**Kick-off: two-wheeled programmable robot car**

Schools have asked us for a small desktop robot car that pupils can program, drive and extend. They'll use it indoors, at 10 to 30 °C, on tables and printed mats. We plan for 10,000 a year.

**Limits**
- At most 135 mm long, 110 mm wide and 60 mm high.
- At most 220 g, ready to run.

**What it must accept**
- A Raspberry Pi Pico 2, unplugged between classes: 51 x 21 mm, two rows of 20 pins, 2.54 mm pitch, rows 17.78 mm apart.
- One 18650 cell, 18.4 x 65 mm, 3.7 V, 2,200 mAh, which pupils can change.
- Four 9 g hobby servos and small add-on boards, on 2.54 mm plugs.

**Driving**
- Steer, and turn on the spot.
- At least 0.25 m/s on the flat, at any state of charge.
- Ride over the 2 mm edge of a mat.
- Run for 2.5 hours, then recharge in the car overnight (12 hours) from a 5 V USB lead.

**Sensing and signalling**
- Measure the distance ahead, and follow a black line 20 mm wide on white.
- Sense light, sound and an infrared remote control.
- Talk over Bluetooth, show short text, beep, and light up in colour.
- A later add-on will count wheel turns, in steps of 15 mm of travel or finer. The first wheels must suit it.

**Handling**
- Pupils do the last assembly themselves: no soldering, and no tool but a small screwdriver.
- Wheels go on and come off by hand, with 60 N along the axle.
- A hand leaning on the car's centre line with 50 N, 35 mm behind its axle, must do no damage.

Processes and suppliers are open.

**Design reasoning**

**What the brief loads**

The 50 N hand is the board's hardest load. It lands 35 mm behind the axle, and the tail support stands 60.4 mm behind it. The tail takes 50 x 35 / 60.4 = 29 N and each wheel 10.5 N. The car's own 184 g is only 1.8 N.

The mat edge sizes the drive. With the centre of mass an estimated 15 mm behind the axle, each wheel carries 0.68 N. Lifting a 43 mm wheel over 2 mm takes 0.68 N x 9.1 mm = 6 mN m.

**The circuit board is the frame**

Sensors look forward, up and down, so a board is needed from nose to tail anyway. A separate 2 mm plastic plate of the same outline (about 8,100 mm²) would add 17 g and a set of spacers. It would still fit the limits, but the downward sensors would then have to look through holes in it, or move to a second board.

The board can carry the load alone. It is FR4, 1.6 mm thick and 58 mm wide at the waist. The hand bends the waist with 21 N x 23 mm = 483 N mm, which is about 20 MPa. Even three times that at the notch corners, 60 MPa, is far below the 300 MPa or more that FR4 bears.

At this volume the board is etched, populated on both sides and routed in a panel. Six tabs hold it there, each perforated by five 0.5 mm holes.

**Two small motors, back to back**

Common plastic gearmotors of about 30 g each would bring the car to about 225 g, over the limit. N20 gearmotors weigh under 10 g each. They lie end to end under the waist, with 16 mm between their solder tags for the leads.

The 49.7:1 gearbox gives 12 mN m rated and 45 mN m peak at the wheel, against the 6 mN m needed. On a cell down to 3.0 V, about 0.3 V is lost in winding and bridge. The wheel then turns at some 135 rpm, or 0.30 m/s.

Under the hand, the shaft bends with 10.5 N x 4.3 mm = 45 N mm at its bronze bush, or 17 MPa in 3 mm steel that yields above 300.

**Holding a motor without a wrench**

Screws and nuts would need a second tool. Instead, an ABS saddle straddles each motor, and two nylon push rivets hold it. Its ears stand 0.2 mm off the board, so the rivets' draw, estimated at 30 N each, presses the motor against the board. The hand's load on a wheel levers about the board's edge and pulls at the two rivets with about 14 N. A 60 N pull on the wheel does so with 60 x 5 / 7.7 = 39 N.

A slot in the saddle takes the gearbox's rear plate and stops it both ways when a wheel is pushed or pulled.

**Wheels that come off by hand**

The ABS hub has a split boss with four small crush ribs, which grip the D-shaft without a set screw. The gearbox reaches 4 mm into the tyre's width, so the tyre stays within 48 mm of the centre line. Twelve teeth on the motor side give 135 / 12 = 11 mm of travel each for the later counter.

The natural rubber tyre is stretched over a ridge on the hub. It clears the board's waist by 1.0 mm.

**A ball at the tail, a cell across the middle**

A swivelling 15 mm wheel with 8 mm of trail would sweep a circle 31 mm across, and kick the tail sideways when the car reverses. A 12 mm steel ball needs no swing and has no trail. Four 3 mm balls back it, in an acetal cup with an acetal lid. Two 12 mm brass spacers make up the height to the board.

The cell lies across, behind the wheels. Lengthwise, its 21 mm holder would not pass the 16 mm gap between the motors. Across, it clears the tyres by 3 mm and puts weight on the ball.

Hubs, saddles, cup, lid and sensor spacers are injection moulded. All are shaped to leave a two-part mould without slides.

**Where the senses sit**

The ultrasonic ranger stands behind the nose, and a flat wall meets the board 3.3 mm before its horns. The controller plugs in along the waist, between display and radio.

Four reflective sensors look down from the nose, 4.2 and 17.7 mm either side of the centre. On a 20 mm line, an inner one loses the line after 5.8 mm of drift, before an outer one finds it at 7.7 mm. Soldered flat to the board, they would have their lenses 21.3 mm above the floor, beyond the 15 mm they are rated for. A lowered sub-board would cure that, but needs another connector. Instead, they stand on spacers 11 mm high, in their long-leaded version, which brings the lenses down to 21.3 - 11 = 10.3 mm. Their reading has to be tested there. The spacers are nylon, like the sockets, because they sit against the board while the leads are soldered.

**Power and leads**

The only cables are a red and a black lead from each motor to a keyed plug under the board. The motors run straight from the cell, each behind a bridge and a resettable fuse (0.5 A hold, 1 A trip). A step-up converter makes 5 V for the logic. One slide switch cuts the drives, the servos and the logic, though a controller on its own USB lead stays live.

**Putting it together**

The factory solders the board, its sockets, the line sensors on their spacers, the ranger and the cell holder. The pupil then:
1. lays each motor in its saddle, puts the rivets in the ears, sets the unit under the board and pushes the rivet pins home;
2. plugs in the motor leads;
3. fills and closes the caster, screws the spacers in by hand, and fixes it from above with two M2 screws;
4. stretches on the tyres and presses on the wheels;
5. plugs in controller, display and radio, then the cell from below.

To change a motor, unplug the display or radio above it and push the rivet pins back down with a thin rod.

**Check against the brief**

- Size: met, 120.5 x 96 x 50.4 mm against 135 x 110 x 60, with the charging port standing 0.5 mm past the tail.
- Mass: met, 184 g of 220.
- Use at 10 to 30 °C: met; the cell charges from 0 to 45 °C, and ABS softens only near 95 °C.
- Controller, cell and add-ons: met for fit; the board has three four-pin ports. The controller's pins and sockets are tin-plated, which soon wears when unplugged between classes, so gold-plated ones must be specified.
- Servos: not met, except for types that run from 3 V. The 3 x 4 header takes four, but gives them the cell's 3.0 to 4.2 V, which is too little for those rated from 4.8 V. A second step-up converter must give the header 5 V and limit its own draw: at 90% efficiency, four servos starting at once with 0.5 A each would take 4 x 0.5 A x 5 V / (0.9 x 3.0 V) = 3.7 A from a low cell, and with the logic that passes the 4 A at which the cell's protection cuts off the whole car. The limit has to be worked out, and four servos tested starting within it.
- Steering and turning on the spot: met, by the difference in wheel speeds.
- Speed: met by calculation, 0.30 m/s at 3.0 V against 0.25.
- Mat edge: met by calculation. The ball needs 0.45 N x 4.5 / 4 = 0.5 N of push, and the wheels give 1.1 N at rated torque. The cup clears the floor by 2.4 mm.
- Running time: to be tested. 2.5 hours allows 2.2 / 2.5 = 0.88 A. The logic at its full 0.5 A takes about 0.8 A from the cell, and easy driving 0.07 A. Servos or hard pushing will shorten it: through their 5 V converter, four servos running at 0.1 A each take 4 x 0.1 A x 5 V / (0.9 x 3.7 V) = 0.6 A from the cell, which leaves 2.2 / 1.47 = 1.5 hours. The buyer must say whether the 2.5 hours include them; if so, the logic may take only about 0.2 A from the cell.
- Recharge: to be tested. 2.2 Ah / 0.28 A is about 8 hours plus the taper.
- Line following: to be tested, with the lenses 10.3 mm above the floor. Strong daylight may disturb it; if so, the sensors need a shade.
- Distance, light, sound, remote, Bluetooth, text, beep and colour: met; each has its part on the board.
- Turn counting: met for the wheels, at 11 mm of travel a tooth; the sensor's place is still open, and must be settled before the hub's mould is cut.
- Pupil assembly: met for tools, with one screwdriver and no soldering; the wheels' force is still open.
- Wheel force: to be tested. With crush ribs 0.1 mm high I estimate 37 to 74 N depending on friction, so the upper end would miss 60 N. The ribs are therefore 0.05 mm high and grip half as hard, for 19 to 37 N. Their draft takes off 0.04 mm along the shaft, so they bite 0.03 mm deep on average. Moulded 0.03 mm too high, they bite 0.06 mm and need up to 37 x 0.06 / 0.03 = 74 N, which misses 60 N; 0.03 mm too low, they bite 0.005 mm on average and may hold with only 19 x 0.005 / 0.03 = 3 N. The mould's grooves for the ribs must therefore be cut shallow at first and deepened by trial, and the test must also look for wheels that work loose.
- 50 N hand: board and shafts hold by calculation. So do new rivets, with 14 N against some 60 N of draw, but nylon and ABS creep, so aged ones have to be tested. The small balls will dent the lid's acetal pegs: 29 N / 4 = 7 N on each makes a peak pressure of about 185 MPa, and acetal pressed by a ball yields from about 105. They may dent the edges of the cup's pockets too. Both need steel seats, which are then to be tested.

Two weak spots lie outside the targets. A jammed wheel draws 4.2 V / 9.8 ohm = 0.43 A, which doesn't trip the fuse, and the hot motor may soften its ABS saddle; it mustn't be left jammed under power. Each bridge must get a cut-out that no pupil's program can override, set below the 3.0 V / (1.3 x 8.6 + 1.2) ohm = 0.24 A of a jam on a low cell, when heat has raised the winding's 8.6 ohm by about 30%; its delay has to be tested. The holder's lips reach only 0.8 mm over the cell, and no drop has been tried; one from a table must be, and a strap added if the cell falls out.

I haven't yet put the servo converter, motor cut-outs, steel ball seats and gold-plated contacts into the model that follows, and I won't release it until all are in.

design.py (build123d, millimetres) builds the pieces and their assembly, and ends with product, the parts list, where each made piece names the folder of its shop programs. Its other words: bodies: what moves as one, the first standing still; joins: how the copies of a body hold; joints: a tree, each at 0 in the pose drawn; holds_by: the pair that keeps a setting, or hand, or load; stops: copies that meet at the end of a range; couples: gears, screws, belts and cables; rolls: how it runs on the floor; cables: drawn only; order: each copy with the way it comes from, and how far; show: about six seconds of the product at work; along: threaded on before the wire is fixed; in_place: wound, tied or threaded where it sits; yearly: how many are made in a year; spec: the ratings, loads, sizes and flows of such a product; drives: what moves each axis. Part 1 of 2:

FILE: design.py
"""Pico robot car: a circuit-board chassis on two driven wheels and a ball caster.

x is the car's left, y runs to the tail, z is up; the axle lies over the origin.
"""
from math import acos, atan2, cos, degrees, radians, sin, sqrt, tan

from build123d import *


# Chassis board
BOARD_T = 1.6
NOSE_Y, NOSE_R, NOSE_TIP_R = -49, 46, 1.2
NOTCH_Y, WAIST_X, NOTCH_R = 23, 29, 0.8
FLANK_X, FLANK_R = 47.3, 5
TAIL_Y, EAR_X, LOBE_X = 71, 37, 17
EAR_ROOT, EAR_ROOT_R, EAR_TIP_R = (26, 64), 0.6, 0.3
TOOLING_AT, TOOLING_D = (14.6, -28), 3
PIN_HOLE, TAG_HOLE, BLADE_HOLE, SCREW_HOLE = 1.0, 1.6, 1.8, 2.2
BITE_D, BITE_PITCH, BITES = 0.5, 0.8, 5  # drilled along the edge where the board breaks out of its panel
NOSE_TABS, FLANK_TAB_Y, EAR_TAB_Y = (-39.5, -14.7, 39.5), 58, 67.5

# Wheels
TRACK, WHEEL_D, TYRE_W = 78, 43, 18
TYRE_SHOULDER, TYRE_SIDE_R, TYRE_MOUTH_R, TYRE_STRETCH = (20.9, 7), 19.2, 15.5, 0.5
GROOVES, GROOVE_W, GROOVE_FLOOR_R, GROOVE_WAVE, GROOVE_SPAN, GROOVE_DRAFT = 19, 2.7, 19.6, 1.3, 11, 12
TREAD_RIB_W, TREAD_RIB_R = 0.7, 21.2
HUB_R, HUB_FACE, HUB_BACK, HUB_WALL, HUB_EDGE = 14.8, 5.5, -5, 1.8, 0.5
HUB_DISH_R, HUB_DISH = 13, 0.2
RIDGE_H, RIDGE_FOOT, RIDGE_TOP = 0.7, 4, 2.6  # stands between the tyre's beads
HOLLOW_R, HOLLOW_W, HOLLOW_FILLET = (16, 17.6), 9.4, 0.7  # the tyre is a shell, open to the rim
BOSS_D, BOSS_GAP, BOSS_LEAD_IN, LEAD_IN = 6.6, 0.2, 0.3, 0.4  # forced on, the boss stops on the gearbox's bush
CRUSH_H, CRUSH_R, CRUSH_L, CRUSH_ANGLES = 0.05, 0.6, 4.5, (-90, -45, 45, 90)  # ribs in the split boss, which slides on with about 28 N
SLIT_W, SLIT_L = 1, 6.3
HUB_TEETH, TOOTH_W, TOOTH_IN, TOOTH_OUT, TOOTH_END = 12, 3, 12.4, 14.2, -7.5
HUB_RIBS, HUB_RIB_W, HUB_RIB_H = 4, 1.1, 2.5
SLIT_ANGLE, TREAD_ANGLE = (-50, -90), (-8, 13)  # left, right
DRAFT, ROOT_R = 1, 0.6  # of moulded walls

# N20 gearmotor, from the gearbox's face along the shaft; under the board
MOTOR_X = 34
MOTOR_W, MOTOR_H, GEARBOX_L, CAN_L, CAN_WALL, END_CAP_L = 12, 10, 9, 13.8, 0.5, 1.2
SHAFT_D, SHAFT_FLAT, SHAFT_L, FLAT_FROM = 3, 2.5, 10, 2  # N20 D-shaft
PLATE_T, PLATE_R, MID_PLATE_Z = 0.8, 1, -6
POST_D, POST_AT = 2.2, (4.4, -3.5)
FACE_HOLE_D, FACE_HOLE_PITCH = 1.6, 9  # N20 mounting holes, M1.6, left empty
BUSH_D, BUSH_Z = 4, (-2.45, 0.7)
DENT, DENT_X = (0.8, 0.4, 4.6), 1.9
TAG, TAG_X = (0.3, 1.5, 2), 3.8
MODULE, PRESSURE_ANGLE, BACKLASH = 0.15, 20, 0.03
STAGES = [(16, 32), (14, 34), (13, 35), (10, 38)]  # pinion and wheel, 49.7:1 in all
PINION_Z = [(-8.4, -7.45), (-7.45, -6.05), (-6.6, -4.2), (-4.3, -2.4)]
WHEEL_Z = [(-8.15, -7.45), (-7.3, -6.6), (-5.15, -4.3), (-3.9, -2.5)]
ARBOR_D, ARBOR_COLLAR_D, ARBOR_ANGLE, JOURNAL_D, RUNNING_PLAY = 0.8, 1.3, 34, 1, 0.05
ROTOR_D, ROTOR_Z, POLE_W, POLE_SHOE, POLE_GAP = 7.4, (-18.6, -11.6), 1.3, 0.6, 1.2
COIL, COIL_R = (1.5, 3, 8.8), 2
COMMUTATOR_D, COMMUTATOR_Z, BRUSH = 2, (-22.7, -20), (0.1, 0.8)
MAGNET_BORE, MAGNET_W, MAGNET_L = 7.9, 7, 9

# Motor saddles and their push rivets
RIVET_X, RIVET_Y, RIVET_HOLE = 21.3, 13.25, 3.1
SADDLE_X, SADDLE_W, SADDLE_WALL, SADDLE_R, SADDLE_PLAY = (12, 27.8), 16.6, 1.5, 2, 0.1
EAR_T, EAR_R, EAR_ROOT_X, EAR_FILLET = 2.6, 3.7, (15.2, 27.4), 1.2
EAR_GAP = 0.2  # the ears stand off the board, so that the rivets' whole draw presses the motor to it
CRADLE_T, CRADLE_GRIP = 1.1, 0.05  # two ribs pinch the can from both sides and from below
RIM, RIM_CORNER, RIB_TOP, PLATE_PLAY, PLATE_LEAD_IN = 0.3, 0.4, -1.2, 0.05, (0.6, 2)  # the rim stops the gearbox's plate by its edges
RIVET_D, RIVET_FLANGE, RIVET_LEG, RIVET_SPREAD, RIVET_SLIT = 3, (5.4, 0.8), 2.6, 4.4, 0.6
RIVET_DRAW = 0.2  # the spread legs start inside the board, and draw the ear towards it with about 30 N
RIVET_PIN_D, RIVET_HEAD = 1.7, (6.2, 1.4)

# Caster, from the ball's centre; all but its screw heads under the board
CASTER_Y, CASTER_X, BALL_D, BALL_PLAY = 60.4, 8, 12, 0.2
CUP_D, CUP_Z, CUP_MOUTH_D, CUP_EDGE_R = 15.6, (-3.6, 7.2), 10.8, 1.2
LUG_D, LUG_H, LID_T = 5.6, 6.5, 1.3
BACKING_D, BACKING_RISE, BACKING_PLAY, WINDOW_W, LID_PEG_D = 3, 40, 0.25, 2, 2.4
SPACER_AF, SPACER_L, STUD_L, SPACER_TAP_L = 4, 12, 6, 6
M2, M2_PITCH, SCREW_L, SCREW_HEAD = 2, 0.4, 6, (4, 1.6)

# Cell and holder
CELL_Y, CELL_D, CELL_L, CELL_CAP = 35, 18.4, 65, (6.6, 1.2)  # 18650
HOLDER, HOLDER_R, HOLDER_END, HOLDER_FLOOR = (82, 21, 21.3), 4, 3, 1.6
HOLDER_LIP, HOLDER_LEAD_IN, HOLDER_SCOOP, CELL_PLAY = 0.8, 1.4, (30, 7), 0.25
EYELET_D, EYELET_BORE, EYELET_STAR_D, EYELET_RECESS = 4, 3, 7.4, (9.6, 1.2)
CONTACT_T, CONTACT_W, CONTACT_PIN_X, CONTACT_PIN_D, CONTACT_STUD = 0.4, 5, 36.5, 1.3, (5.8, 2.2)
SPRING_WIRE, SPRING_TURNS, SPRING_FREE = 0.6, 5, 13  # 8 long as fitted

# 2.54 mm headers and sockets
PITCH, PIN, PIN_UP, PIN_TAIL, PIN_GRIP = 2.54, 0.64, 6, 3, 0.02
BAR_W, BAR_H, BAR_CHAMFER, SOCKET_H, SOCKET_MOUTH = 2.5, 2.5, 0.35, 8.5, 1.4
FORK_W, FORK_H, FORK_ROOT = 1.5, 6.5, 2  # a socket's contact
SOLDER_D, SOLDER_H, LEAD_D = 1.8, 1.3, 0.5
PAD_D, TAG_PAD_D = 1.7, 3
PORT_Y, PORT_XS = 51.4, (-23.3, -5.6, 12.7)  # I2C, GPIO, I2C
SERVO_AT, SELECTOR_AT, JUMPER_H, JUMPER_LINK_T = (26.2, 50.2), (15.2, 21.5), 6, 0.25

# Raspberry Pi Pico 2; its parts are (x, y, width, length, height) from its centre
PICO_Y, PICO, PICO_ROWS, PICO_PINS = -2.6, (21, 51, 1), 17.78, 20
PICO_HOLES, PICO_HOLE_D, PICO_USB_OVER = (11.4, 47), 2.1, 1.3
PICO_CHIPS = [(0, 0, 7, 7, 0.9), (-4.4, 6.4, 2, 3, 0.6), (1.8, 6.6, 2, 2, 1), (2.7, 15, 2.5, 2.5, 0.8),
              (5.8, 14.8, 2.5, 3, 1.2), (5.9, 19.1, 1.8, 2.8, 1), (6.2, 7.6, 1.3, 2, 0.9)]
PICO_CAPACITORS = [(2.5, 17.6, 2, 1.3, 1.2), (2.5, 12.4, 2, 1.3, 1.2), (-3.2, -7.4, 3.2, 2.5, 0.8), (1.2, 4.6, 1, 0.5, 0.5),
                   (5.5, 3.4, 1, 0.5, 0.5), (5.5, 1, 1, 0.5, 0.5), (5.5, -0.8, 1, 0.5, 0.5), (5.5, 11.5, 1, 0.5, 0.5),
                   (2.6, -6.4, 0.5, 1, 0.5), (-0.2, -5.2, 0.5, 1, 0.5), (-4.8, 2.6, 0.5, 1, 0.5), (-5.7, 20.6, 1.6, 0.8, 0.6)]
PICO_BUTTON, PICO_KEY = (-3.5, 13.5, 3.4, 4.4, 1.6), (2.2, 3, 0.9)
USB, USB_WALL, USB_BEVEL, USB_TONGUE = (7.5, 5.6, 2.5), 0.3, 0.8, (5, 3.2, 0.6)  # micro USB B
USB_BACK, USB_LATCH, USB_LEAD, USB_LEAD_PITCH, USB_LEGS = 1.4, (4.6, 0.7, 1.1), (0.25, 1, 0.5), 0.65, 7.2
USB_EDGE_R, USB_LIP, USB_FLAP, USB_ARCH = 0.5, (0.6, 0.3), (2.8, 5.6), (3.8, 1.2)

# Display and radio, from the middle of their pin rows
DISPLAY_AT, DISPLAY, DISPLAY_EDGE = (-20.9, -20.2), (12, 38, 1.2), 1.7
GLASS, GLASS_FROM, COVER_L, POLARISER = (11.5, 30, 1.5), 3.2, 26.6, (9.6, 24.6, 0.15)
FLEX, PULL_TAB, PULL_TAB_X = (9, 4.4, 0.2), (6.2, 5.4, 0.1), -1
RADIO_AT, RADIO, RADIO_EDGE = (20.1, -20.2), (17.8, 32, 1.6), 2.4
RADIO_MODULE, RADIO_CHIP, RADIO_MODULE_Y = (13, 21, 0.8), (6, 6, 0.9), 18.5
SLEEVE_Y, SLEEVE_T, SLEEVE_SAG = (1.6, 29), 0.15, 2.2

# HC-SR04 ranger, from the middle of its board's front
RANGER_Y, RANGER_Z, RANGER, RANGER_PINS_Y, RANGER_PINS_Z = -33.5, 40.2, (44.4, 20.4, 1.2), -29.8, 32.2
RANGER_HOLES, RANGER_HOLE_D = (41, 17), 1.8
HORN_X, HORN_D, HORN_L, HORN_MOUTH_D, HORN_DEPTH, HORN_EDGE_R, HORN_CONE = 12.9, 16, 12.2, 12.8, 6, 0.7, (7, 2)
MESH_T, MESH_PITCH, MESH_HOLE, MESH_SINK = 0.2, 1, 0.55, 0.5
CRYSTAL, CRYSTAL_Y, CRYSTAL_RIM = (10, 3.7, 3.5), 7.4, 0.5
RANGER_CHIPS = [(-16, 2, 8.7, 3.9, 1.5), (0, 2, 8.7, 3.9, 1.5), (18, 1, 3.9, 8.7, 1.5)]  # on its back

# Sensors, lamps and controls
LINE_SENSORS = [(17.7, -35.4), (4.2, -39.8), (-4.2, -39.8), (-17.7, -35.4)]
LINE_BODY, LINE_CHAMFER, LINE_WALL, LINE_PINS = (5.8, 10.2, 4.2), 1.2, (0.8, 6.3), (PITCH, 5.5)  # TCRT5000
LINE_PEGS, PEG_HOLE, LINE_PIP, PIP_HOLE, PEG_PLAY = 3.8, 2.5, (2.45, 4.65), 1.0, 0.2  # the TCRT5000's two posts and its pip
LINE_LENS, LINE_SEAT = (2.9, 5.2), 3.5
LINE_SPACER = (5.8, 8.2, 11)  # brings the lenses to 10.3 above the floor; ends short of the sensor's pip
LIGHT_X, LIGHT_Y, LIGHT_Z, LIGHT_HEAD, LIGHT_PINS, LIGHT_TRACK = 30.4, -27.5, 2.8, (5.1, 4.3, 2), 3.4, (0.3, 2.8, 0.7)
MIC_AT, MIC, MIC_FELT, MIC_PINS = (0, -45.8), (4, 2.1), (3.6, 0.2), 1.9
MIC_FOOT = (1.2, 0.6)  # the pins' shoulders keep the can off the pads
BUZZER_AT, BUZZER, BUZZER_HOLE, BUZZER_PINS = (-31.7, 52.7), (9, 5.6), (1.5, 2), 4
RECEIVER_AT, RECEIVER, RECEIVER_Z, RECEIVER_LENS = (-34.5, 63.2), (3.4, 6, 7), 2.4, (2.4, 0.6)
SWITCH_AT, SWITCH, SWITCH_WALL, SWITCH_BASE_H, SWITCH_PINS = (0, 67.5), (12.7, 6.7, 6.8), 0.4, 4, 4.7
KNOB, KNOB_RIBS, KNOB_RIB, SWITCH_TRAVEL, SLIDER_L = (3.2, 3.4, 5), 4, 0.3, 2.2, 8
SWITCH_BLADE = (1.25, 0.8)  # SS-12D10 terminals
SWITCH_SHELL_GAP = 0.5  # the steel cover ends above the board
SWITCH_WINDOW, SWITCH_WINDOW_X, SWITCH_NOTCH = (2.6, 1.7), 3.9, (1.5, 3)
BUTTON_AT, BUTTON, BUTTON_COVER_T, BUTTON_KEY, BUTTON_LEAD = (14, 68), (6.1, 3.6, 1.5), 0.2, (2.8, 1.4, 1), (8.4, 0.8, 0.2)
CHARGE_AT = (-12.3, 68.7)
LAMPS = [(23.5, -26.4, 0), (11, -34.4, 90), (-11, -34.4, 90), (-23.5, -26.4, 0),
         (-27.5, 59.2, 0), (-17, 60, 0), (17, 60, 0), (27.5, 59.2, 0)]  # colour LEDs underneath

# Motor leads, JST XH
XH_AT, XH_PITCH, XH_SOCKET, XH_WALL, XH_FLOOR = (23.9, 20.4), 2.5, (7.4, 5.75, 7), 0.8, 2.05
XH_PLUG_L, XH_FLANGE, XH_KEY, WIRE_D = 7.75, 0.8, (1, 0.7), 1.1

# Worked out
WHEEL_R = WHEEL_D / 2
BELLY = WHEEL_R + MOTOR_H / 2
DECK = BELLY + BOARD_T
SOCKET_TOP = DECK + SOCKET_H
PICO_Z = DISPLAY_Z = SOCKET_TOP + BAR_H
RADIO_Z = SOCKET_TOP + 2 * BAR_H
CELL_DROP = HOLDER_FLOOR + CELL_D / 2 + CELL_PLAY
CONTACT_X = HOLDER[0] / 2 - HOLDER_END - CONTACT_T
CELL_MINUS_X = CONTACT_X - CONTACT_STUD[1] - CELL_L
CAN_BACK = -GEARBOX_L - CAN_L
TAG_END = CAN_BACK - END_CAP_L - TAG[2]
CENTRES = MODULE * sum(STAGES[0]) / 2
ARBOR_A = (CENTRES * cos(radians(ARBOR_ANGLE)), CENTRES * sin(radians(ARBOR_ANGLE)))
ARBOR_B = (ARBOR_A[0] - CENTRES, ARBOR_A[1])
TRAIN = [(0, 0), ARBOR_A, ARBOR_B, ARBOR_A, (0, 0)]  # rotor, three compound gears, output
BACKING_R = (BALL_D + BACKING_D) / 2 * cos(radians(BACKING_RISE))
BACKING_Z = (BALL_D + BACKING_D) / 2 * sin(radians(BACKING_RISE))
SHOULDER_Z = MOTOR_X + FLAT_FROM - TRACK / 2  # of the shaft's flat, from the wheel's middle
BOSS_END = MOTOR_X + BUSH_Z[1] + BOSS_GAP - TRACK / 2
LID_TOP = BALL_D / 2 + CUP_Z[1] + LID_T
SEAT_H = MOTOR_H - EAR_GAP
CHANNEL_H = SEAT_H + SADDLE_PLAY
RIVET_GRIP = EAR_T + EAR_GAP + BOARD_T
SLOPE = tan(radians(DRAFT))
UP, DOWN = (Align.CENTER, Align.CENTER, Align.MIN), (Align.CENTER, Align.CENTER, Align.MAX)
OUTWARD = (Align.MIN, Align.CENTER)
SIDES = (1, -1)  # left, right


def row(count, at=(0, 0), pitch=PITCH, along=(1, 0)):
    """Pin places, evenly spaced about a point."""
    return [(at[0] + along[0] * pitch * (k - (count - 1) / 2), at[1] + along[1] * pitch * (k - (count - 1) / 2)) for k in range(count)]


REARWARD, FORWARD = (0, 1), (0, -1)
# The board's through pins, each list in the order of the part's pin numbers
PINS = {
    "pico": row(PICO_PINS, (-PICO_ROWS / 2, PICO_Y), along=FORWARD) + row(PICO_PINS, (PICO_ROWS / 2, PICO_Y), along=REARWARD),
    "display": row(4, DISPLAY_AT),
    "radio": row(6, RADIO_AT),
    "ranger": row(4, (0, RANGER_PINS_Y)),
    **{f"port {k}": row(4, (x, PORT_Y), along=REARWARD) for k, x in enumerate(PORT_XS, 1)},
    "servo": [p for at in row(3, SERVO_AT, along=REARWARD) for p in row(4, at)],
    "selector": [p for at in row(2, SELECTOR_AT, along=REARWARD) for p in row(2, at)],
    **{f"line {k}": [p for end in row(2, at, LINE_PINS[1], REARWARD) for p in row(2, end)] for k, at in enumerate(LINE_SENSORS, 1)},
    **{f"light {k}": row(2, (s * LIGHT_X, LIGHT_Y), LIGHT_PINS, REARWARD) for k, s in enumerate(SIDES, 1)},
    **{f"motor {k}": row(2, (s * XH_AT[0], XH_AT[1]), XH_PITCH) for k, s in enumerate(SIDES, 1)},
    "microphone": row(2, MIC_AT, MIC_PINS),
    "buzzer": row(2, BUZZER_AT, BUZZER_PINS, REARWARD),
    "receiver": row(3, RECEIVER_AT, along=FORWARD),  # output, ground, supply: left to right for one who faces the lens
    "charge": row(2, (CHARGE_AT[0], CHARGE_AT[1] - USB[1] / 4), USB_LEGS),
}
CELL_PINS = row(2, (0, CELL_Y), 2 * CONTACT_PIN_X)  # plus, minus
RISING_LEADS = [at for name, places in PINS.items() if name.startswith(("line", "motor")) for at in places]  # soldered on top
SWITCH_BLADES = row(3, SWITCH_AT, SWITCH_PINS)
RIVETS = [(s * RIVET_X, t * RIVET_Y) for s in SIDES for t in SIDES]
CASTER_SCREWS = row(2, (0, CASTER_Y), 2 * CASTER_X)


def edge_tab(start, end, y):
    """The bites of one break-off tab on a straight edge."""
    way = (Vector(end) - Vector(start)).normalized()
    return row(BITES, (start[0] + (y - start[1]) * way.X / way.Y, y), BITE_PITCH, (way.X, way.Y))


TAB_BITES = [*[(NOSE_R * sin(a), NOSE_Y + NOSE_R * (1 - cos(a))) for tab in NOSE_TABS for a, _ in row(BITES, (radians(tab), 0), BITE_PITCH / NOSE_R)],
             *[p for s in SIDES for p in edge_tab((s * FLANK_X, NOTCH_Y), (s * EAR_X, TAIL_Y), FLANK_TAB_Y)], *edge_tab(EAR_ROOT, (EAR_X, TAIL_Y), EAR_TAB_Y)]
PLAIN_HOLES = {RIVET_HOLE: RIVETS, SCREW_HOLE: CASTER_SCREWS, TOOLING_D: row(2, (0, TOOLING_AT[1]), 2 * TOOLING_AT[0]), BITE_D: TAB_BITES}


# ---------------------------------------------------------------- made pieces

def board_outline():
    """Round nose, two wheel notches, and a tail with two ears."""
    tip_x = sqrt(NOSE_R ** 2 - (NOSE_Y + NOSE_R + NOTCH_Y) ** 2)
    left = [(tip_x, -NOTCH_Y), (WAIST_X, -NOTCH_Y), (WAIST_X, NOTCH_Y), (FLANK_X, NOTCH_Y), (EAR_X, TAIL_Y), EAR_ROOT, (LOBE_X, TAIL_Y)]
    with BuildSketch() as outline:
        with BuildLine():
            Polyline(*left, *[(-x, y) for x, y in reversed(left)])
            ThreePointArc((-tip_x, -NOTCH_Y), (0, NOSE_Y), (tip_x, -NOTCH_Y))
        make_face()
        for x, radius in ((tip_x, NOSE_TIP_R), (WAIST_X, NOTCH_R), (FLANK_X, FLANK_R), (EAR_X, EAR_TIP_R), (EAR_ROOT[0], EAR_ROOT_R)):
            fillet([v for v in outline.vertices() if abs(abs(v.X) - x) < 1e-4], radius)
    return outline.sketch


def make_chassis_board():
    with BuildPart() as board:
        extrude(board_outline(), BOARD_T, dir=(0, 0, 1))
        with BuildSketch():
            for diameter, places in (*PLAIN_HOLES.items(), (TAG_HOLE, CELL_PINS), (BLADE_HOLE, SWITCH_BLADES), (PIN_HOLE, sum(PINS.values(), []))):
                with Locations(*places):
                    Circle(diameter / 2)
        extrude(amount=BOARD_T, mode=Mode.SUBTRACT)
    return board.part


def hub_drum():
    """The hub's outside: a dished face, and a rim that tapers both ways from the ridge round its middle."""
    with BuildPart() as drum:
        with BuildSketch(Plane.XZ):
            back_r, face_r = (HUB_R - (abs(z) - HUB_EDGE - RIDGE_FOOT / 2) * SLOPE for z in (HUB_BACK, HUB_FACE))
            Polygon((0, HUB_BACK), (back_r - HUB_EDGE, HUB_BACK), (back_r, HUB_BACK + HUB_EDGE), (HUB_R, -RIDGE_FOOT / 2),
                    (HUB_R + RIDGE_H, -RIDGE_TOP / 2), (HUB_R + RIDGE_H - RIDGE_TOP * SLOPE, RIDGE_TOP / 2), (HUB_R, RIDGE_FOOT / 2),
                    (face_r, HUB_FACE - HUB_EDGE), (face_r - HUB_EDGE, HUB_FACE), (HUB_DISH_R + HUB_DISH, HUB_FACE),
                    (HUB_DISH_R, HUB_FACE - HUB_DISH), (0, HUB_FACE - HUB_DISH), align=None)
        revolve(axis=Axis.Z)
    return drum.part


def make_hub():
    floor = HUB_FACE - HUB_DISH - HUB_WALL
    bore_r = SHAFT_D / 2
    with BuildPart() as hub:
        add(hub_drum())
        with BuildSketch(Plane.XY.offset(HUB_BACK)):
            Circle(HUB_R - HUB_WALL)
        extrude(amount=floor - HUB_BACK, taper=DRAFT, mode=Mode.SUBTRACT)
        with BuildSketch(Plane.XY.offset(floor)):  # boss
            Circle(BOSS_D / 2)
        extrude(amount=BOSS_END - floor, taper=DRAFT)
        fillet(hub.edges().filter_by_position(Axis.Z, floor - HUB_DISH, floor + HUB_DISH), ROOT_R)
        with BuildSketch(Plane.XY.offset(floor)):  # teeth for an encoder, on the motor side
            with PolarLocations((TOOTH_IN + TOOTH_OUT) / 2, HUB_TEETH, 180 / HUB_TEETH):
                Rectangle(TOOTH_OUT - TOOTH_IN, TOOTH_W)
        extrude(amount=TOOTH_END - floor, taper=DRAFT)
        with BuildSketch(Plane.XY.offset(floor)):  # ribs from the boss to every third tooth
            with PolarLocations(0, HUB_RIBS, 180 / HUB_RIBS):
                Rectangle((TOOTH_IN + TOOTH_OUT) / 2, HUB_RIB_W, align=OUTWARD)
        extrude(amount=-HUB_RIB_H, taper=DRAFT)
        with Locations((0, 0, BOSS_END)):  # hole for the N20 shaft
            Cylinder(bore_r, HUB_FACE - BOSS_END, align=UP, mode=Mode.SUBTRACT)
            Cone(bore_r + BOSS_LEAD_IN, bore_r, BOSS_LEAD_IN, align=UP, mode=Mode.SUBTRACT)
        with Locations((bore_r - SHAFT_FLAT, 0, SHOULDER_Z)):  # its flat, whose square step seats on the shaft's shoulder
            Box(bore_r - CRUSH_R, SHAFT_D, HUB_FACE - HUB_DISH - SHOULDER_Z, align=(Align.MAX, Align.CENTER, Align.MIN))
        with BuildSketch(Plane.XY.offset(SHOULDER_Z)):  # crush ribs end short of the stiff face, so the wheel slides on and off by hand
            with Locations(*[Rot(0, 0, angle) * Pos(bore_r - CRUSH_H + CRUSH_R, 0) for angle in CRUSH_ANGLES]):
                Circle(CRUSH_R)
        extrude(amount=CRUSH_L, taper=DRAFT / 2)
        with BuildSketch(Plane.XY.offset(HUB_FACE)):  # the slit lets the boss spring over the shaft
            Rectangle(SLIT_L, SLIT_W, align=OUTWARD)
        extrude(amount=BOSS_END - HUB_FACE, taper=-DRAFT / 2, mode=Mode.SUBTRACT)
    return hub.part


def tread_groove():
    """One S-shaped groove across the tread, bridged by the middle rib."""
    with BuildPart(mode=Mode.PRIVATE) as groove:
        for depth in (WHEEL_R - GROOVE_FLOOR_R, -TREAD_RIB_W):
            walls = [s * (GROOVE_W / 2 - depth * tan(radians(GROOVE_DRAFT))) for s in SIDES]
            with BuildSketch(Plane.YZ.offset(WHEEL_R - depth)):
                with BuildLine():
                    for s in SIDES:
                        for u in walls:
                            ThreePointArc((u, 0), (u + s * GROOVE_WAVE, s * GROOVE_SPAN / 2), (u, s * GROOVE_SPAN))
                        Line(*[(u, s * GROOVE_SPAN) for u in walls])
                make_face()
        loft(ruled=True)
        Cylinder(TREAD_RIB_R, TREAD_RIB_W, mode=Mode.SUBTRACT)
    return groove.part


def make_tyre():
    side, bore = TYRE_W / 2, HUB_R - TYRE_STRETCH
    half_bore = [(TYRE_SIDE_R, side), (TYRE_MOUTH_R, side), (bore, HUB_FACE), (bore, RIDGE_FOOT / 2), (bore + RIDGE_H, RIDGE_FOOT / 2),
                 (HOLLOW_R[0], HOLLOW_W / 2), (HOLLOW_R[1], HOLLOW_W / 2)]
    with BuildPart() as tyre:
        with BuildSketch(Plane.XZ) as section:
            with BuildLine():
                crown = ThreePointArc((TYRE_SHOULDER[0], -TYRE_SHOULDER[1]), (WHEEL_R, 0), TYRE_SHOULDER)
                TangentArc(crown @ 1, (TYRE_SIDE_R, side), tangent=crown % 1)
                TangentArc(crown @ 0, (TYRE_SIDE_R, -side), tangent=-(crown % 0))
                Polyline(*half_bore, *[(r, -z) for r, z in reversed(half_bore)])
            make_face()
            fillet([v for v in section.vertices() if abs(abs(v.Y) - HOLLOW_W / 2) < 1e-4], HOLLOW_FILLET)
        revolve(axis=Axis.Z)
        groove = tread_groove()
        with PolarLocations(0, GROOVES):
            add(groove, mode=Mode.SUBTRACT)
    return tyre.part


def saddle_block():
    """The saddle's outside, hanging from the ears' upper face; x is measured from the rivets."""
    x0, x1 = (x - RIVET_X for x in SADDLE_X)
    with BuildPart() as block:
        with BuildSketch():
            with Locations((x0, 0)):
                Rectangle(x1 - x0, SADDLE_W, align=OUTWARD)
        extrude(amount=-CHANNEL_H - SADDLE_WALL, taper=DRAFT)
        fillet(block.edges().group_by(Axis.Z)[0].filter_by(Axis.X), SADDLE_R)
        with BuildSketch():  # ears
            for s in SIDES:
                with BuildLine():
                    tip = CenterArc((0, s * RIVET_Y), EAR_R, s * 90 - 80, 160)
                    Polyline(tip @ 1, *[(x - RIVET_X, s * (SADDLE_W - SADDLE_WALL) / 2) for x in EAR_ROOT_X][::s], tip @ 0)
                make_face()
        extrude(amount=EAR_T, dir=(0, 0, -1))
        roots = [e for e in block.edges() if abs(e.center().Z + EAR_T) < ROOT_R and abs(e.center().Y) < SADDLE_W / 2]
        fillet(roots, EAR_FILLET)
    return block.part


def make_motor_saddle():
    """The rivets draw the ears towards the board, and the saddle then presses on the motor like a leaf spring."""
    x0, x1 = (x - RIVET_X for x in SADDLE_X)
    half, axis = MOTOR_W / 2 + SADDLE_PLAY, MOTOR_H / 2 - SEAT_H
    wall = half + SADDLE_WALL / 4
    plate = MOTOR_X - GEARBOX_L + PLATE_T / 2 - RIVET_X
    slot = PLATE_T / 2 + PLATE_PLAY
    with BuildPart() as saddle:
        add(saddle_block())
        with BuildSketch(Plane.YZ.offset(x0)) as channel:  # for the N20 gearmotor
            mouth = half + CHANNEL_H * SLOPE
            side = [(half, -CHANNEL_H), (mouth, -LEAD_IN), (mouth + LEAD_IN, 0)]
            Polygon(*side, *[(-y, z) for y, z in reversed(side)], align=None)
            fillet(channel.vertices().group_by(Axis.Y)[0], ROOT_R)
        extrude(amount=x1 - x0, mode=Mode.SUBTRACT)
        for start, end in ((x0 + CRADLE_T, x0 + 2 * CRADLE_T), (plate - slot - CRADLE_T, plate)):  # cradles; the outer one stops the plate
            with BuildSketch(Plane.YZ.offset(start)):
                seat_r = MOTOR_W / 2 - CRADLE_GRIP
                seat_y = sqrt(seat_r ** 2 - (MOTOR_H / 2 - CRADLE_GRIP) ** 2)
                with BuildLine():
                    for s in SIDES:
                        RadiusArc((s * seat_r, axis), (s * seat_y, CRADLE_GRIP - SEAT_H), s * seat_r)
                        Polyline((s * seat_r, axis), (s * wall, RIB_TOP), (s * wall, -CHANNEL_H - SADDLE_PLAY), (0, -CHANNEL_H - SADDLE_PLAY))
                    Line(*[(s * seat_y, CRADLE_GRIP - SEAT_H) for s in SIDES])
                make_face()
            extrude(amount=end - start, dir=(1, 0, 0))
        with BuildSketch(Plane.YZ.offset(plate)):  # the rim clears gears and posts, whichever flat of the motor is up
            inner = MOTOR_W / 2 - RIM
            for s in SIDES:
                corners = [(inner - RIM_CORNER - SADDLE_PLAY, -CHANNEL_H), (wall, -CHANNEL_H), (wall, RIB_TOP),
                           (inner + MOTOR_H * SLOPE / 2, RIB_TOP - PLATE_LEAD_IN[0]), (inner, RIM_CORNER - SEAT_H)]
                Polygon(*[(s * y, z) for y, z in corners[::s]], align=None)
        extrude(amount=x1 - (CHANNEL_H + SADDLE_WALL) * SLOPE - plate)
        with BuildSketch(Plane.XZ):  # slot for the plate, with a funnel
            flare, rise = PLATE_LEAD_IN
            side = [(slot, -CHANNEL_H), (slot + MOTOR_H * SLOPE / 2, RIB_TOP - rise), (slot + flare, RIB_TOP)]
            Polygon(*[(plate + x, z) for x, z in side], *[(plate - x, z) for x, z in reversed(side)], align=None)
        add(extrude(amount=wall, both=True, mode=Mode.PRIVATE) & extrude(channel.sketch, x1 - x0, mode=Mode.PRIVATE), mode=Mode.SUBTRACT)
        with Locations(*[Plane((0, s * RIVET_Y, -EAR_T), z_dir=(0, 0, -1)) for s in SIDES]):
            CounterSinkHole(RIVET_HOLE / 2, RIVET_HOLE / 2 + BOSS_LEAD_IN, EAR_T, 90)
    return saddle.part


def cup_blank():
    """The caster cup's outside, with its two lugs."""
    low, top = CUP_Z
    with BuildPart() as blank:
        with BuildSketch(Plane.XY.offset(top)):
            Circle(CUP_D / 2)
        extrude(amount=low - top, taper=DRAFT)
        fillet(blank.edges().sort_by(Axis.Z)[0], CUP_EDGE_R)
        with BuildSketch(Plane.XY.offset(top)):
            SlotCenterToCenter(2 * CASTER_X, LUG_D)
        extrude(amount=-LUG_H, taper=DRAFT)
    return blank.part


def make_caster_cup(hole=M2):
    low, top = CUP_Z
    seat_r = BALL_D / 2 + BALL_PLAY
    pocket_z = BACKING_Z - (BACKING_D + BACKING_PLAY) / 2
    with BuildPart() as cup:
        add(cup_blank())
        with BuildSketch(Plane.XZ):  # the ball's socket
            mouth = (CUP_MOUTH_D / 2, -sqrt(seat_r ** 2 - (CUP_MOUTH_D / 2) ** 2))
            with BuildLine():
                Polyline((seat_r, 0), (seat_r + top * SLOPE, top), (0, top), (0, low), (CUP_MOUTH_D / 2, low), mouth)
                RadiusArc(mouth, (seat_r, 0), -seat_r)
            make_face()
        revolve(axis=Axis.Z, mode=Mode.SUBTRACT)
        with BuildSketch(Plane.XY.offset(pocket_z)):  # pockets for the backing balls
            with PolarLocations(BACKING_R, 4, 45):
                Circle((BACKING_D + BACKING_PLAY) / 2)
        extrude(amount=top - pocket_z, taper=-DRAFT / 2, mode=Mode.SUBTRACT)
        with BuildSketch(Plane.XY.offset(pocket_z)):  # their windows
            with PolarLocations(BACKING_R, 4, 45):
                Rectangle(BACKING_D, WINDOW_W, align=OUTWARD)
        extrude(amount=top - pocket_z, taper=-DRAFT, mode=Mode.SUBTRACT)
        with Locations(*[(s * CASTER_X, 0, top) for s in SIDES]):
            Hole(hole / 2, LUG_H)
    return cup.part


def make_caster_lid():
    with BuildPart() as lid:
        with BuildSketch():
            Circle(CUP_D / 2)
            SlotCenterToCenter(2 * CASTER_X, LUG_D)
            with Locations(*row(2, pitch=2 * CASTER_X)):
                Circle(SCREW_HOLE / 2, mode=Mode.SUBTRACT)
        extrude(amount=LID_T)
        with BuildSketch():  # pegs bear on the backing balls
            with PolarLocations(BACKING_R, 4, 45):
                Circle(LID_PEG_D / 2)
        extrude(amount=BACKING_Z + BACKING_D / 2 - CUP_Z[1], taper=DRAFT)
    return lid.part


def make_line_spacer():
    """Stands a line sensor off the board, which is at z = 0; all its walls thin towards the board."""
    width, length, height = LINE_SPACER
    with BuildPart() as spacer:
        with BuildSketch(Plane.XY.offset(height)):
            Rectangle(width, length)
        extrude(amount=-height, taper=DRAFT / 2)
        with BuildSketch(Plane.XY.offset(height)):  # notches for the sensor's two posts, slots for its leads
            with Locations(*row(2, pitch=LINE_PEGS)):
                Rectangle(PEG_HOLE, PEG_HOLE)
            with Locations(*row(2, pitch=LINE_PINS[1], along=REARWARD)):
                Rectangle(PITCH + PIN_HOLE, PIN_HOLE)
        extrude(amount=-height, taper=-DRAFT / 2, mode=Mode.SUBTRACT)
    return spacer.part


# ---------------------------------------------------------------- gearmotor

def gear_outline(teeth):
    """Involute spur teeth, one of them on +x."""
    pitch_r = MODULE * teeth / 2
    base_r, root_r, tip_r = pitch_r * cos(radians(PRESSURE_ANGLE)), pitch_r - 1.25 * MODULE, pitch_r + MODULE
    involute = lambda r: tan(a := acos(min(base_r / r, 1))) - a
    half = lambda r: radians(90 / teeth) - BACKLASH / 4 / pitch_r + involute(pitch_r) - involute(r)
    point = lambda r, a: (r * cos(a), r * sin(a))
    step = radians(360 / teeth)
    with BuildSketch() as outline:
        with BuildLine():
            for a in (k * step for k in range(teeth)):
                for s in SIDES:
                    ThreePointArc(*[point(r, a + s * half(r)) for r in (root_r, pitch_r, tip_r)])
                Line(point(tip_r, a - half(tip_r)), point(tip_r, a + half(tip_r)))
                Line(point(root_r, a + half(root_r)), point(root_r, a + step - half(root_r)))
        make_face()
    return outline.sketch


def toothed(teeth, span):
    return extrude(Pos(0, 0, span[0]) * gear_outline(teeth), span[1] - span[0], dir=(0, 0, 1), mode=Mode.PRIVATE)


def can_outline(inset=0):
    with BuildSketch() as outline:
        Circle(MOTOR_W / 2 - inset)
        Rectangle(MOTOR_W, MOTOR_H - 2 * inset, mode=Mode.INTERSECT)
    return outline.sketch


def make_gearbox_frame():
    bore_r = (JOURNAL_D + RUNNING_PLAY) / 2
    with BuildPart() as frame:
        for z, middle_r in ((-GEARBOX_L, MODULE * (STAGES[0][0] / 2 + 1.5)), (MID_PLATE_Z, bore_r), (-PLATE_T, BUSH_D / 2)):
            with BuildSketch(Plane.XY.offset(z)):
                RectangleRounded(MOTOR_W, MOTOR_H, PLATE_R)
                Circle(middle_r, mode=Mode.SUBTRACT)
                if z == -PLATE_T:
                    with Locations(*row(2, pitch=FACE_HOLE_PITCH)):
                        Circle(FACE_HOLE_D / 2, mode=Mode.SUBTRACT)
                if z == MID_PLATE_Z:  # the third pinion passes through
                    with Locations(ARBOR_B):
                        Circle(MODULE * (STAGES[2][0] / 2 + 2), mode=Mode.SUBTRACT)
            extrude(amount=PLATE_T)
        with Locations(*[(s * POST_AT[0], s * POST_AT[1]) for s in SIDES]):
            Cylinder(POST_D / 2, GEARBOX_L, align=DOWN)
        for at, diameter, z0, z1 in ((ARBOR_A, ARBOR_D, -GEARBOX_L, 0), (ARBOR_A, ARBOR_COLLAR_D, PINION_Z[3][1] + RUNNING_PLAY, 0),
                                     (ARBOR_B, ARBOR_D, -GEARBOX_L, WHEEL_Z[3][0] - RUNNING_PLAY),
                                     (ARBOR_B, ARBOR_COLLAR_D, -GEARBOX_L, WHEEL_Z[1][0] - RUNNING_PLAY),
                                     (ARBOR_B, ARBOR_COLLAR_D, PINION_Z[2][1] + RUNNING_PLAY, WHEEL_Z[3][0] - RUNNING_PLAY)):
            with Locations((*at, z0)):
                Cylinder(diameter / 2, z1 - z0, align=UP)
    return frame.part


def make_output_bush():
    with BuildPart() as bush:
        with BuildSketch(Plane.XY.offset(BUSH_Z[0])):
            Circle(BUSH_D / 2)
            Circle((SHAFT_D + RUNNING_PLAY) / 2, mode=Mode.SUBTRACT)
        extrude(amount=BUSH_Z[1] - BUSH_Z[0])
    return bush.part


def make_gear(stage):
    """The wheel of one stage with the pinion of the next."""
    with BuildPart() as gear:
        add(toothed(STAGES[stage][1], WHEEL_Z[stage]))
        add(toothed(STAGES[stage + 1][0], PINION_Z[stage + 1]))
        Cylinder((ARBOR_D + RUNNING_PLAY) / 2, GEARBOX_L, align=DOWN, mode=Mode.SUBTRACT)
    return gear.part


def make_output_shaft():
    with BuildPart() as shaft:
        with Locations((0, 0, WHEEL_Z[3][1])):
            Cylinder(SHAFT_D / 2, SHAFT_L - WHEEL_Z[3][1], align=UP)
        chamfer(shaft.edges().sort_by(Axis.Z)[-1], LEAD_IN)
        with Locations((SHAFT_D / 2 - SHAFT_FLAT, 0, FLAT_FROM)):
            Box(SHAFT_D, SHAFT_D, SHAFT_L, align=(Align.MAX, Align.CENTER, Align.MIN), mode=Mode.SUBTRACT)
        add(toothed(STAGES[3][1], WHEEL_Z[3]))
        with Locations((0, 0, MID_PLATE_Z)):
            Cylinder(JOURNAL_D / 2, WHEEL_Z[3][0] - MID_PLATE_Z, align=UP)
        with Locations((0, 0, MID_PLATE_Z + PLATE_T + RUNNING_PLAY)):
            Cylinder(ARBOR_COLLAR_D / 2, WHEEL_Z[3][1] - MID_PLATE_Z - PLATE_T - 2 * RUNNING_PLAY, align=UP)
    return shaft.part

def make_motor_can():
    with BuildPart() as can:
        extrude(Pos(0, 0, CAN_BACK) * can_outline(), CAN_L)
        extrude(Pos(0, 0, CAN_BACK) * can_outline(CAN_WALL), CAN_L - CAN_WALL, mode=Mode.SUBTRACT)
        Cylinder((JOURNAL_D + RUNNING_PLAY) / 2, GEARBOX_L + CAN_WALL, align=DOWN, mode=Mode.SUBTRACT)
        with Locations(*[(s * DENT_X, t * MOTOR_H / 2, CAN_BACK + CAN_L / 2) for s in SIDES for t in SIDES]):
            Box(*DENT, mode=Mode.SUBTRACT)
    return can.part


def make_motor_magnet():
    with BuildPart() as magnet:
        with BuildSketch(Plane.XY.offset((sum(ROTOR_Z) - MAGNET_L) / 2)):
            Circle(MOTOR_W / 2 - CAN_WALL)
            Circle(MAGNET_BORE / 2, mode=Mode.SUBTRACT)
            Rectangle(MOTOR_W, MAGNET_W, align=OUTWARD, mode=Mode.INTERSECT)
        extrude(amount=MAGNET_L)
    return magnet.part


def make_motor_rotor():
    with BuildPart() as rotor:
        with BuildSketch(Plane.XY.offset(ROTOR_Z[0])):  # three-pole stack
            Circle(ROTOR_D / 2)
            Circle(ROTOR_D / 2 - POLE_SHOE, mode=Mode.SUBTRACT)
            with PolarLocations(0, 3, 60):
                Rectangle(ROTOR_D, POLE_GAP, align=OUTWARD, mode=Mode.SUBTRACT)
            with PolarLocations(0, 3):
                Rectangle((ROTOR_D - POLE_SHOE) / 2, POLE_W, align=OUTWARD)
            Circle(COMMUTATOR_D / 2)
        extrude(amount=ROTOR_Z[1] - ROTOR_Z[0])
        for diameter, z0, z1 in ((JOURNAL_D, CAN_BACK - END_CAP_L, PINION_Z[0][1]), (COMMUTATOR_D, *COMMUTATOR_Z),
                                 (COMMUTATOR_D, ROTOR_Z[1], -GEARBOX_L - CAN_WALL - RUNNING_PLAY)):
            with Locations((0, 0, z0)):
                Cylinder(diameter / 2, z1 - z0, align=UP)
        add(toothed(STAGES[0][0], PINION_Z[0]))
    return rotor.part


def make_rotor_coil():
    with BuildPart() as coil:
        with BuildSketch(Plane.YZ.offset(COIL_R - COIL[0] / 2)):
            with Locations((0, sum(ROTOR_Z) / 2)):
                RectangleRounded(COIL[1], COIL[2], POLE_SHOE)
                Rectangle(POLE_W, ROTOR_Z[1] - ROTOR_Z[0], mode=Mode.SUBTRACT)
        extrude(amount=COIL[0] - POLE_SHOE / 4)
    return coil.part


def make_motor_end_cap():
    with BuildPart() as cap:
        extrude(Pos(0, 0, CAN_BACK) * can_outline(), -END_CAP_L)
        with Locations((0, 0, CAN_BACK)):
            Cylinder(BUSH_D / 2, 2 * END_CAP_L, align=DOWN)
            Cylinder((JOURNAL_D + RUNNING_PLAY) / 2, END_CAP_L + RUNNING_PLAY, align=DOWN, mode=Mode.SUBTRACT)
        with Locations(*[(s * TAG_X, 0, CAN_BACK) for s in SIDES]):
            Box(TAG[0], TAG[1], END_CAP_L, align=DOWN, mode=Mode.SUBTRACT)
    return cap.part


def make_motor_terminal():
    """Solder tag with the leaf brush that it carries."""
    leaf_z = sum(COMMUTATOR_Z) / 2
    with BuildPart() as terminal:
        with Locations((TAG_X, 0, TAG_END)):
            Box(TAG[0], TAG[1], leaf_z + BRUSH[1] / 2 - TAG_END, align=UP)
        with BuildSketch(Plane.XY.offset(leaf_z - BRUSH[1] / 2)):
            rest = COMMUTATOR_D / 2
            Polygon((-rest / 2, rest), (rest, rest), (TAG_X, TAG[1] / 2 - 2 * BRUSH[0]), (TAG_X, TAG[1] / 2 - BRUSH[0]),
                    (rest, rest + BRUSH[0]), (-rest / 2, rest + BRUSH[0]), align=None)
        extrude(amount=BRUSH[1])
    return terminal.part


def make_motor_socket():
    with BuildPart() as socket:
        Box(*XH_SOCKET, align=UP)
        with Locations((0, 0, XH_FLOOR)):
            Box(XH_SOCKET[0] - 2 * XH_WALL, XH_SOCKET[1] - 2 * XH_WALL, XH_SOCKET[2], align=UP, mode=Mode.SUBTRACT)
            with Locations(*row(2, (0, -XH_SOCKET[1] / 2), XH_PITCH + XH_KEY[0])):  # keyways
                Box(XH_KEY[0] + 2 * PIN_GRIP, 2 * XH_WALL, XH_SOCKET[2], align=UP, mode=Mode.SUBTRACT)
        with Locations(*row(2, pitch=XH_PITCH)):
            Box(PIN, PIN, XH_SOCKET[2] - XH_WALL, align=UP)
            Box(PIN, PIN, PIN_TAIL, align=DOWN)
    return socket.part


def make_motor_plug():
    width, depth = XH_SOCKET[0] - 2 * XH_WALL + PIN_GRIP, XH_SOCKET[1] - 2 * XH_WALL + PIN_GRIP
    with BuildPart() as plug:
        Box(width, depth, XH_PLUG_L, align=UP)
        with Locations((0, 0, XH_PLUG_L)):
            Box(XH_SOCKET[0], depth, XH_FLANGE, align=DOWN)
        with Locations(*row(2, (0, -depth / 2), XH_PITCH + XH_KEY[0])):  # keys
            Box(XH_KEY[0], 2 * XH_KEY[1], XH_SOCKET[2] - XH_FLOOR, align=UP)
        with Locations(*row(2, pitch=XH_PITCH)):
            Box(PIN, PIN, XH_SOCKET[2] - XH_FLOOR, align=UP, mode=Mode.SUBTRACT)
    return plug.part


# ---------------------------------------------------------------- fasteners and balls

def make_rivet_sleeve():
    """Four legs, spread by the pin: they fill the holes of ear and board, and flare out above it."""
    grip, bore, shank = RIVET_GRIP, RIVET_PIN_D / 2, RIVET_HOLE / 2 + PIN_GRIP
    with BuildPart() as sleeve:
        with BuildSketch(Plane.XZ):
            Polygon((bore, -RIVET_FLANGE[1]), (RIVET_FLANGE[0] / 2, -RIVET_FLANGE[1]), (RIVET_FLANGE[0] / 2, 0), (shank, 0),
                    (shank, grip - RIVET_DRAW), (RIVET_SPREAD / 2, grip + RIVET_LEG / 3), (RIVET_SPREAD / 2, grip + RIVET_LEG * 2 / 3),
                    (RIVET_D / 2, grip + RIVET_LEG), (bore, grip + RIVET_LEG), align=None)
        revolve(axis=Axis.Z)
        with BuildSketch(Plane.XY.offset(RIVET_FLANGE[1])):
            Rectangle(RIVET_FLANGE[0], RIVET_SLIT)
            Rectangle(RIVET_SLIT, RIVET_FLANGE[0])
        extrude(amount=grip + RIVET_LEG, mode=Mode.SUBTRACT)
    return sleeve.part


def make_rivet_pin():
    with BuildPart() as pin:
        with Locations((0, 0, -RIVET_FLANGE[1])):
            Cylinder(RIVET_HEAD[0] / 2, RIVET_HEAD[1], align=DOWN)
            fillet(pin.edges().sort_by(Axis.Z)[0], RIVET_HEAD[1] - LEAD_IN)
            Cylinder((RIVET_PIN_D + 2 * PIN_GRIP) / 2, RIVET_FLANGE[1] + RIVET_GRIP + RIVET_LEG - LEAD_IN, align=UP)
    return pin.part


def make_caster_spacer():
    with BuildPart() as spacer:
        with BuildSketch():
            RegularPolygon(SPACER_AF / 2, 6, major_radius=False)
        extrude(amount=SPACER_L)
        Cylinder(M2 / 2, STUD_L, align=DOWN)
        with Locations((0, 0, SPACER_L)):
            Hole(M2 / 2, SPACER_TAP_L)
    return spacer.part


def make_caster_screw():
    with BuildPart() as screw:
        Cylinder(SCREW_HEAD[0] / 2, SCREW_HEAD[1], align=UP)
        fillet(screw.edges().sort_by(Axis.Z)[-1], SCREW_HEAD[1] / 2)
        Cylinder(M2 / 2, SCREW_L, align=DOWN)
        with BuildSketch(Plane.XY.offset(SCREW_HEAD[1])):  # cross recess
            Rectangle(M2, M2 / 4)
            Rectangle(M2 / 4, M2)
        extrude(amount=-M2 / 2, mode=Mode.SUBTRACT)
    return screw.part


def make_ball(diameter):
    with BuildPart() as ball:
        Sphere(diameter / 2)
    return ball.part


# ---------------------------------------------------------------- cell and holder, which hangs from z = 0

def make_cell():
    with BuildPart() as cell:
        Cylinder(CELL_D / 2, CELL_L - CELL_CAP[1], align=UP)
        chamfer(cell.edges().filter_by(GeomType.CIRCLE), LEAD_IN)
        Cylinder(CELL_CAP[0] / 2, CELL_L, align=UP)
    return cell.part


def make_cell_holder():
    length, width, height = HOLDER
    inside, cradle_r = length - 2 * HOLDER_END, CELL_D / 2 + CELL_PLAY
    lip_y = CELL_D / 2 - HOLDER_LIP
    lip_z = -CELL_DROP - sqrt((CELL_D / 2) ** 2 - lip_y ** 2)
    with BuildPart() as holder:
        Box(*HOLDER, align=DOWN)
        fillet(holder.edges().group_by(Axis.Z)[0].filter_by(Axis.X), HOLDER_R)
        with BuildSketch(Plane.YZ):  # open trough whose lips reach past the cell's middle
            with BuildLine():
                for s in SIDES:
                    Polyline((0, -HOLDER_FLOOR), (s * cradle_r, -HOLDER_FLOOR), (s * cradle_r, -CELL_DROP))
                    TangentArc((s * cradle_r, -CELL_DROP), (s * lip_y, lip_z), tangent=(0, -1))
                    Polyline((s * lip_y, lip_z), (s * (lip_y + HOLDER_LEAD_IN), lip_z - HOLDER_LEAD_IN), (s * width / 2, lip_z - HOLDER_LEAD_IN),
                             (s * width / 2, -height), (0, -height))
            make_face()
        extrude(amount=inside / 2, both=True, mode=Mode.SUBTRACT)
        with BuildSketch(Plane.XZ):  # room for a finger
            with Locations((0, lip_z)):
                RectangleRounded(HOLDER_SCOOP[0], 2 * HOLDER_SCOOP[1], HOLDER_R)
        extrude(amount=width, both=True, mode=Mode.SUBTRACT)
        for s in SIDES:
            with Locations(Plane((s * length / 2, 0, -CELL_DROP), z_dir=(s, 0, 0))):
                CounterBoreHole(EYELET_D / 2, EYELET_RECESS[0] / 2, EYELET_RECESS[1], HOLDER_END)
        with Locations(*row(2, pitch=2 * CONTACT_PIN_X)):
            Hole(CONTACT_PIN_D / 2, HOLDER_FLOOR)
    return holder.part


def make_cell_contact():
    """Strip with a solder pin, held to the end wall by an eyelet whose rim is split and rolled over."""
    star_x = HOLDER[0] / 2 - EYELET_RECESS[1]
    end = Plane((CONTACT_X, 0, -CELL_DROP), x_dir=(0, 1, 0), z_dir=(1, 0, 0))
    with BuildPart() as contact:
        with BuildSketch(end):
            Circle(EYELET_RECESS[0] / 2)
            Rectangle(CONTACT_W, CELL_DROP - HOLDER_FLOOR, align=(Align.CENTER, Align.MIN))
        extrude(amount=CONTACT_T)
        with Locations((CONTACT_X, 0, -HOLDER_FLOOR)):
            Box(2 * (CONTACT_X - CONTACT_PIN_X), CONTACT_W, CONTACT_T, align=(Align.MAX, Align.CENTER, Align.MAX))
        with Locations((CONTACT_PIN_X, 0, -HOLDER_FLOOR)):
            Cylinder(CONTACT_PIN_D / 2, HOLDER_FLOOR + PIN_TAIL, align=UP)
        with BuildSketch(end):
            Circle(EYELET_D / 2)
        extrude(amount=star_x - CONTACT_X)
        with BuildSketch(end.offset(star_x - CONTACT_X)):
            Circle(EYELET_D / 2 + CONTACT_T)
            with PolarLocations(0, 6):
                Rectangle(EYELET_STAR_D / 2, EYELET_D / 2, align=OUTWARD)
        extrude(amount=2 * CONTACT_T)
        with BuildSketch(end.offset(CONTACT_T)):
            Circle(EYELET_BORE / 2)
        extrude(amount=HOLDER_END, mode=Mode.SUBTRACT)
        with BuildSketch(end):  # the stud meets the cell's plus, or carries the spring
            Circle(CONTACT_STUD[0] / 2)
        extrude(amount=-CONTACT_STUD[1])
    return contact.part


def make_cell_spring():
    fitted = CELL_MINUS_X + CONTACT_X
    with BuildPart() as spring:
        with BuildLine():
            coil = Helix((fitted - SPRING_WIRE) / SPRING_TURNS, fitted - SPRING_WIRE, (CONTACT_STUD[0] + SPRING_WIRE - PIN_GRIP) / 2, center=(0, 0, SPRING_WIRE / 2))
        with BuildSketch(Plane(coil @ 0, z_dir=coil % 0)):
            Circle(SPRING_WIRE / 2)
        sweep(is_frenet=True)
    return spring.part


# ---------------------------------------------------------------- headers and sockets, in a row along x

def make_header_bar(count, height=BAR_H):
    with BuildPart() as bar:
        with BuildSketch() as plan:
            Rectangle(count * PITCH, BAR_W)
            with GridLocations(PITCH, BAR_W, count + 1, 2):
                RegularPolygon(BAR_CHAMFER, 4, mode=Mode.SUBTRACT)
            with Locations(*row(count)):
                Rectangle(PIN - PIN_GRIP, PIN - PIN_GRIP, mode=Mode.SUBTRACT)
        extrude(plan.sketch, height)
    return bar.part


def make_header_pin():
    with BuildPart() as pin:
        with Locations((0, 0, -PIN_TAIL)):
            Box(PIN, PIN, PIN_TAIL + BAR_H + PIN_UP, align=UP)
        chamfer(pin.edges().group_by(Axis.Z)[-1], PIN / 4)
    return pin.part


def make_module_pin(board_t, bars=1):
    """A pin that hangs from a module's underside, with its solder on top."""
    with BuildPart() as pin:
        with Locations((0, 0, board_t)):
            Box(PIN, PIN, board_t + bars * BAR_H + PIN_UP, align=DOWN)
            Cone(SOLDER_D / 2, PIN / 2, SOLDER_H, align=UP)
    return pin.part


def make_socket(count):
    with BuildPart() as socket:
        Box(count * PITCH, BAR_W, SOCKET_H, align=UP)
        with Locations(*[(x, y, SOCKET_H) for x, y in row(count)]):
            Box(PIN - PIN_GRIP, PIN - PIN_GRIP, PIN_UP + LEAD_IN, align=DOWN, mode=Mode.SUBTRACT)
            Box(SOCKET_MOUTH, SOCKET_MOUTH, LEAD_IN, align=DOWN, mode=Mode.SUBTRACT)
        with Locations(*row(count)):
            Box(PIN - PIN_GRIP, FORK_W - PIN_GRIP, FORK_H, align=UP, mode=Mode.SUBTRACT)
    return socket.part


def make_socket_contact():
    """A fork that grips the pin, on a solder tail."""
    with BuildPart() as fork:
        Box(PIN, FORK_W, FORK_H, align=UP)
        with Locations((0, 0, FORK_ROOT)):
            Box(PIN, PIN - PIN_GRIP, FORK_H, align=UP, mode=Mode.SUBTRACT)
        Box(PIN, PIN, PIN_TAIL, align=DOWN)
    return fork.part


def make_lead(above=0):
    """A lead that passes through the board."""
    with BuildPart() as lead:
        with Locations((0, 0, above)):
            Box(PIN, PIN, above + PIN_TAIL, align=DOWN)
    return lead.part


def make_jumper():
    with BuildPart() as jumper:
        Box(2 * PITCH, BAR_W, JUMPER_H, align=UP)
        with Locations(*row(2)):
            Box(PIN - PIN_GRIP, PIN - PIN_GRIP, JUMPER_H, align=UP, mode=Mode.SUBTRACT)
        with Locations((0, 0, JUMPER_H)):
            Box(PITCH + SOCKET_MOUTH, SOCKET_MOUTH, SOLDER_H, align=DOWN, mode=Mode.SUBTRACT)
    return jumper.part


def make_jumper_link():
    """The strip that joins the two pins, in the cap's open top."""
    with BuildPart() as link:
        with Locations((0, (PIN + JUMPER_LINK_T) / 2, JUMPER_H)):
            Box(PITCH + SOCKET_MOUTH, JUMPER_LINK_T, SOLDER_H, align=DOWN)
    return link.part


def make_lead_solder():
    """Solder round a lead that comes up through the deck."""
    with BuildPart() as solder:
        Cone(PAD_D / 2, PIN_HOLE / 2, PIN_TAIL - BOARD_T - LEAD_IN, align=UP)
        Box(PIN, PIN, PIN_TAIL, align=UP, mode=Mode.SUBTRACT)
    return solder.part


def make_tag_solder():
    """Solder round a pin of the cell holder."""
    with BuildPart() as solder:
        Cone(TAG_PAD_D / 2, TAG_HOLE / 2, PIN_TAIL - BOARD_T, align=UP)
        Cylinder(CONTACT_PIN_D / 2, PIN_TAIL, align=UP, mode=Mode.SUBTRACT)
    return solder.part


# ---------------------------------------------------------------- modules

def make_chips(chips):
    with BuildPart() as placed:
        for x, y, *size in chips:
            with Locations((x, y)):
                Box(*size, align=UP)
    return placed.part


def make_pico_board():
    with BuildPart() as board:
        with BuildSketch():
            Rectangle(*PICO[:2])
            with GridLocations(*PICO_HOLES, 2, 2):
                Circle(PICO_HOLE_D / 2, mode=Mode.SUBTRACT)
            with GridLocations(PICO_ROWS, PITCH, 2, PICO_PINS):
                Rectangle(PIN, PIN, mode=Mode.SUBTRACT)
            with Locations(*row(3, (0, -PICO[1] / 2)), *row(3, (0, -PICO_HOLES[1] / 2))):  # debug pads
                Circle(PIN_HOLE / 2, mode=Mode.SUBTRACT)
            with GridLocations(PICO[0], PITCH, 2, PICO_PINS):  # castellations
                Circle(PIN_HOLE / 2, mode=Mode.SUBTRACT)
        extrude(amount=PICO[2])
    return board.part


def make_pico_button():
    x, y, *size = PICO_BUTTON
    with BuildPart() as button:
        with Locations((x, y)):
            Box(*size, align=UP)
        with BuildSketch(Plane.XY.offset(size[2])):
            with Locations((x, y)):
                SlotOverall(PICO_KEY[1], PICO_KEY[0], rotation=90)
        extrude(amount=PICO_KEY[2])
    return button.part


def usb_outline(inset=0):
    half, top, bevel = USB[0] / 2 - inset, USB[2] - inset, USB_BEVEL
    with BuildSketch(Plane.XZ) as outline:
        Polygon((bevel - half, inset), (half - bevel, inset), (half, inset + bevel), (half, top), (-half, top), (-half, inset + bevel), align=None)
        fillet(outline.vertices().group_by(Axis.Y)[-1], USB_EDGE_R - inset)
    return outline.sketch
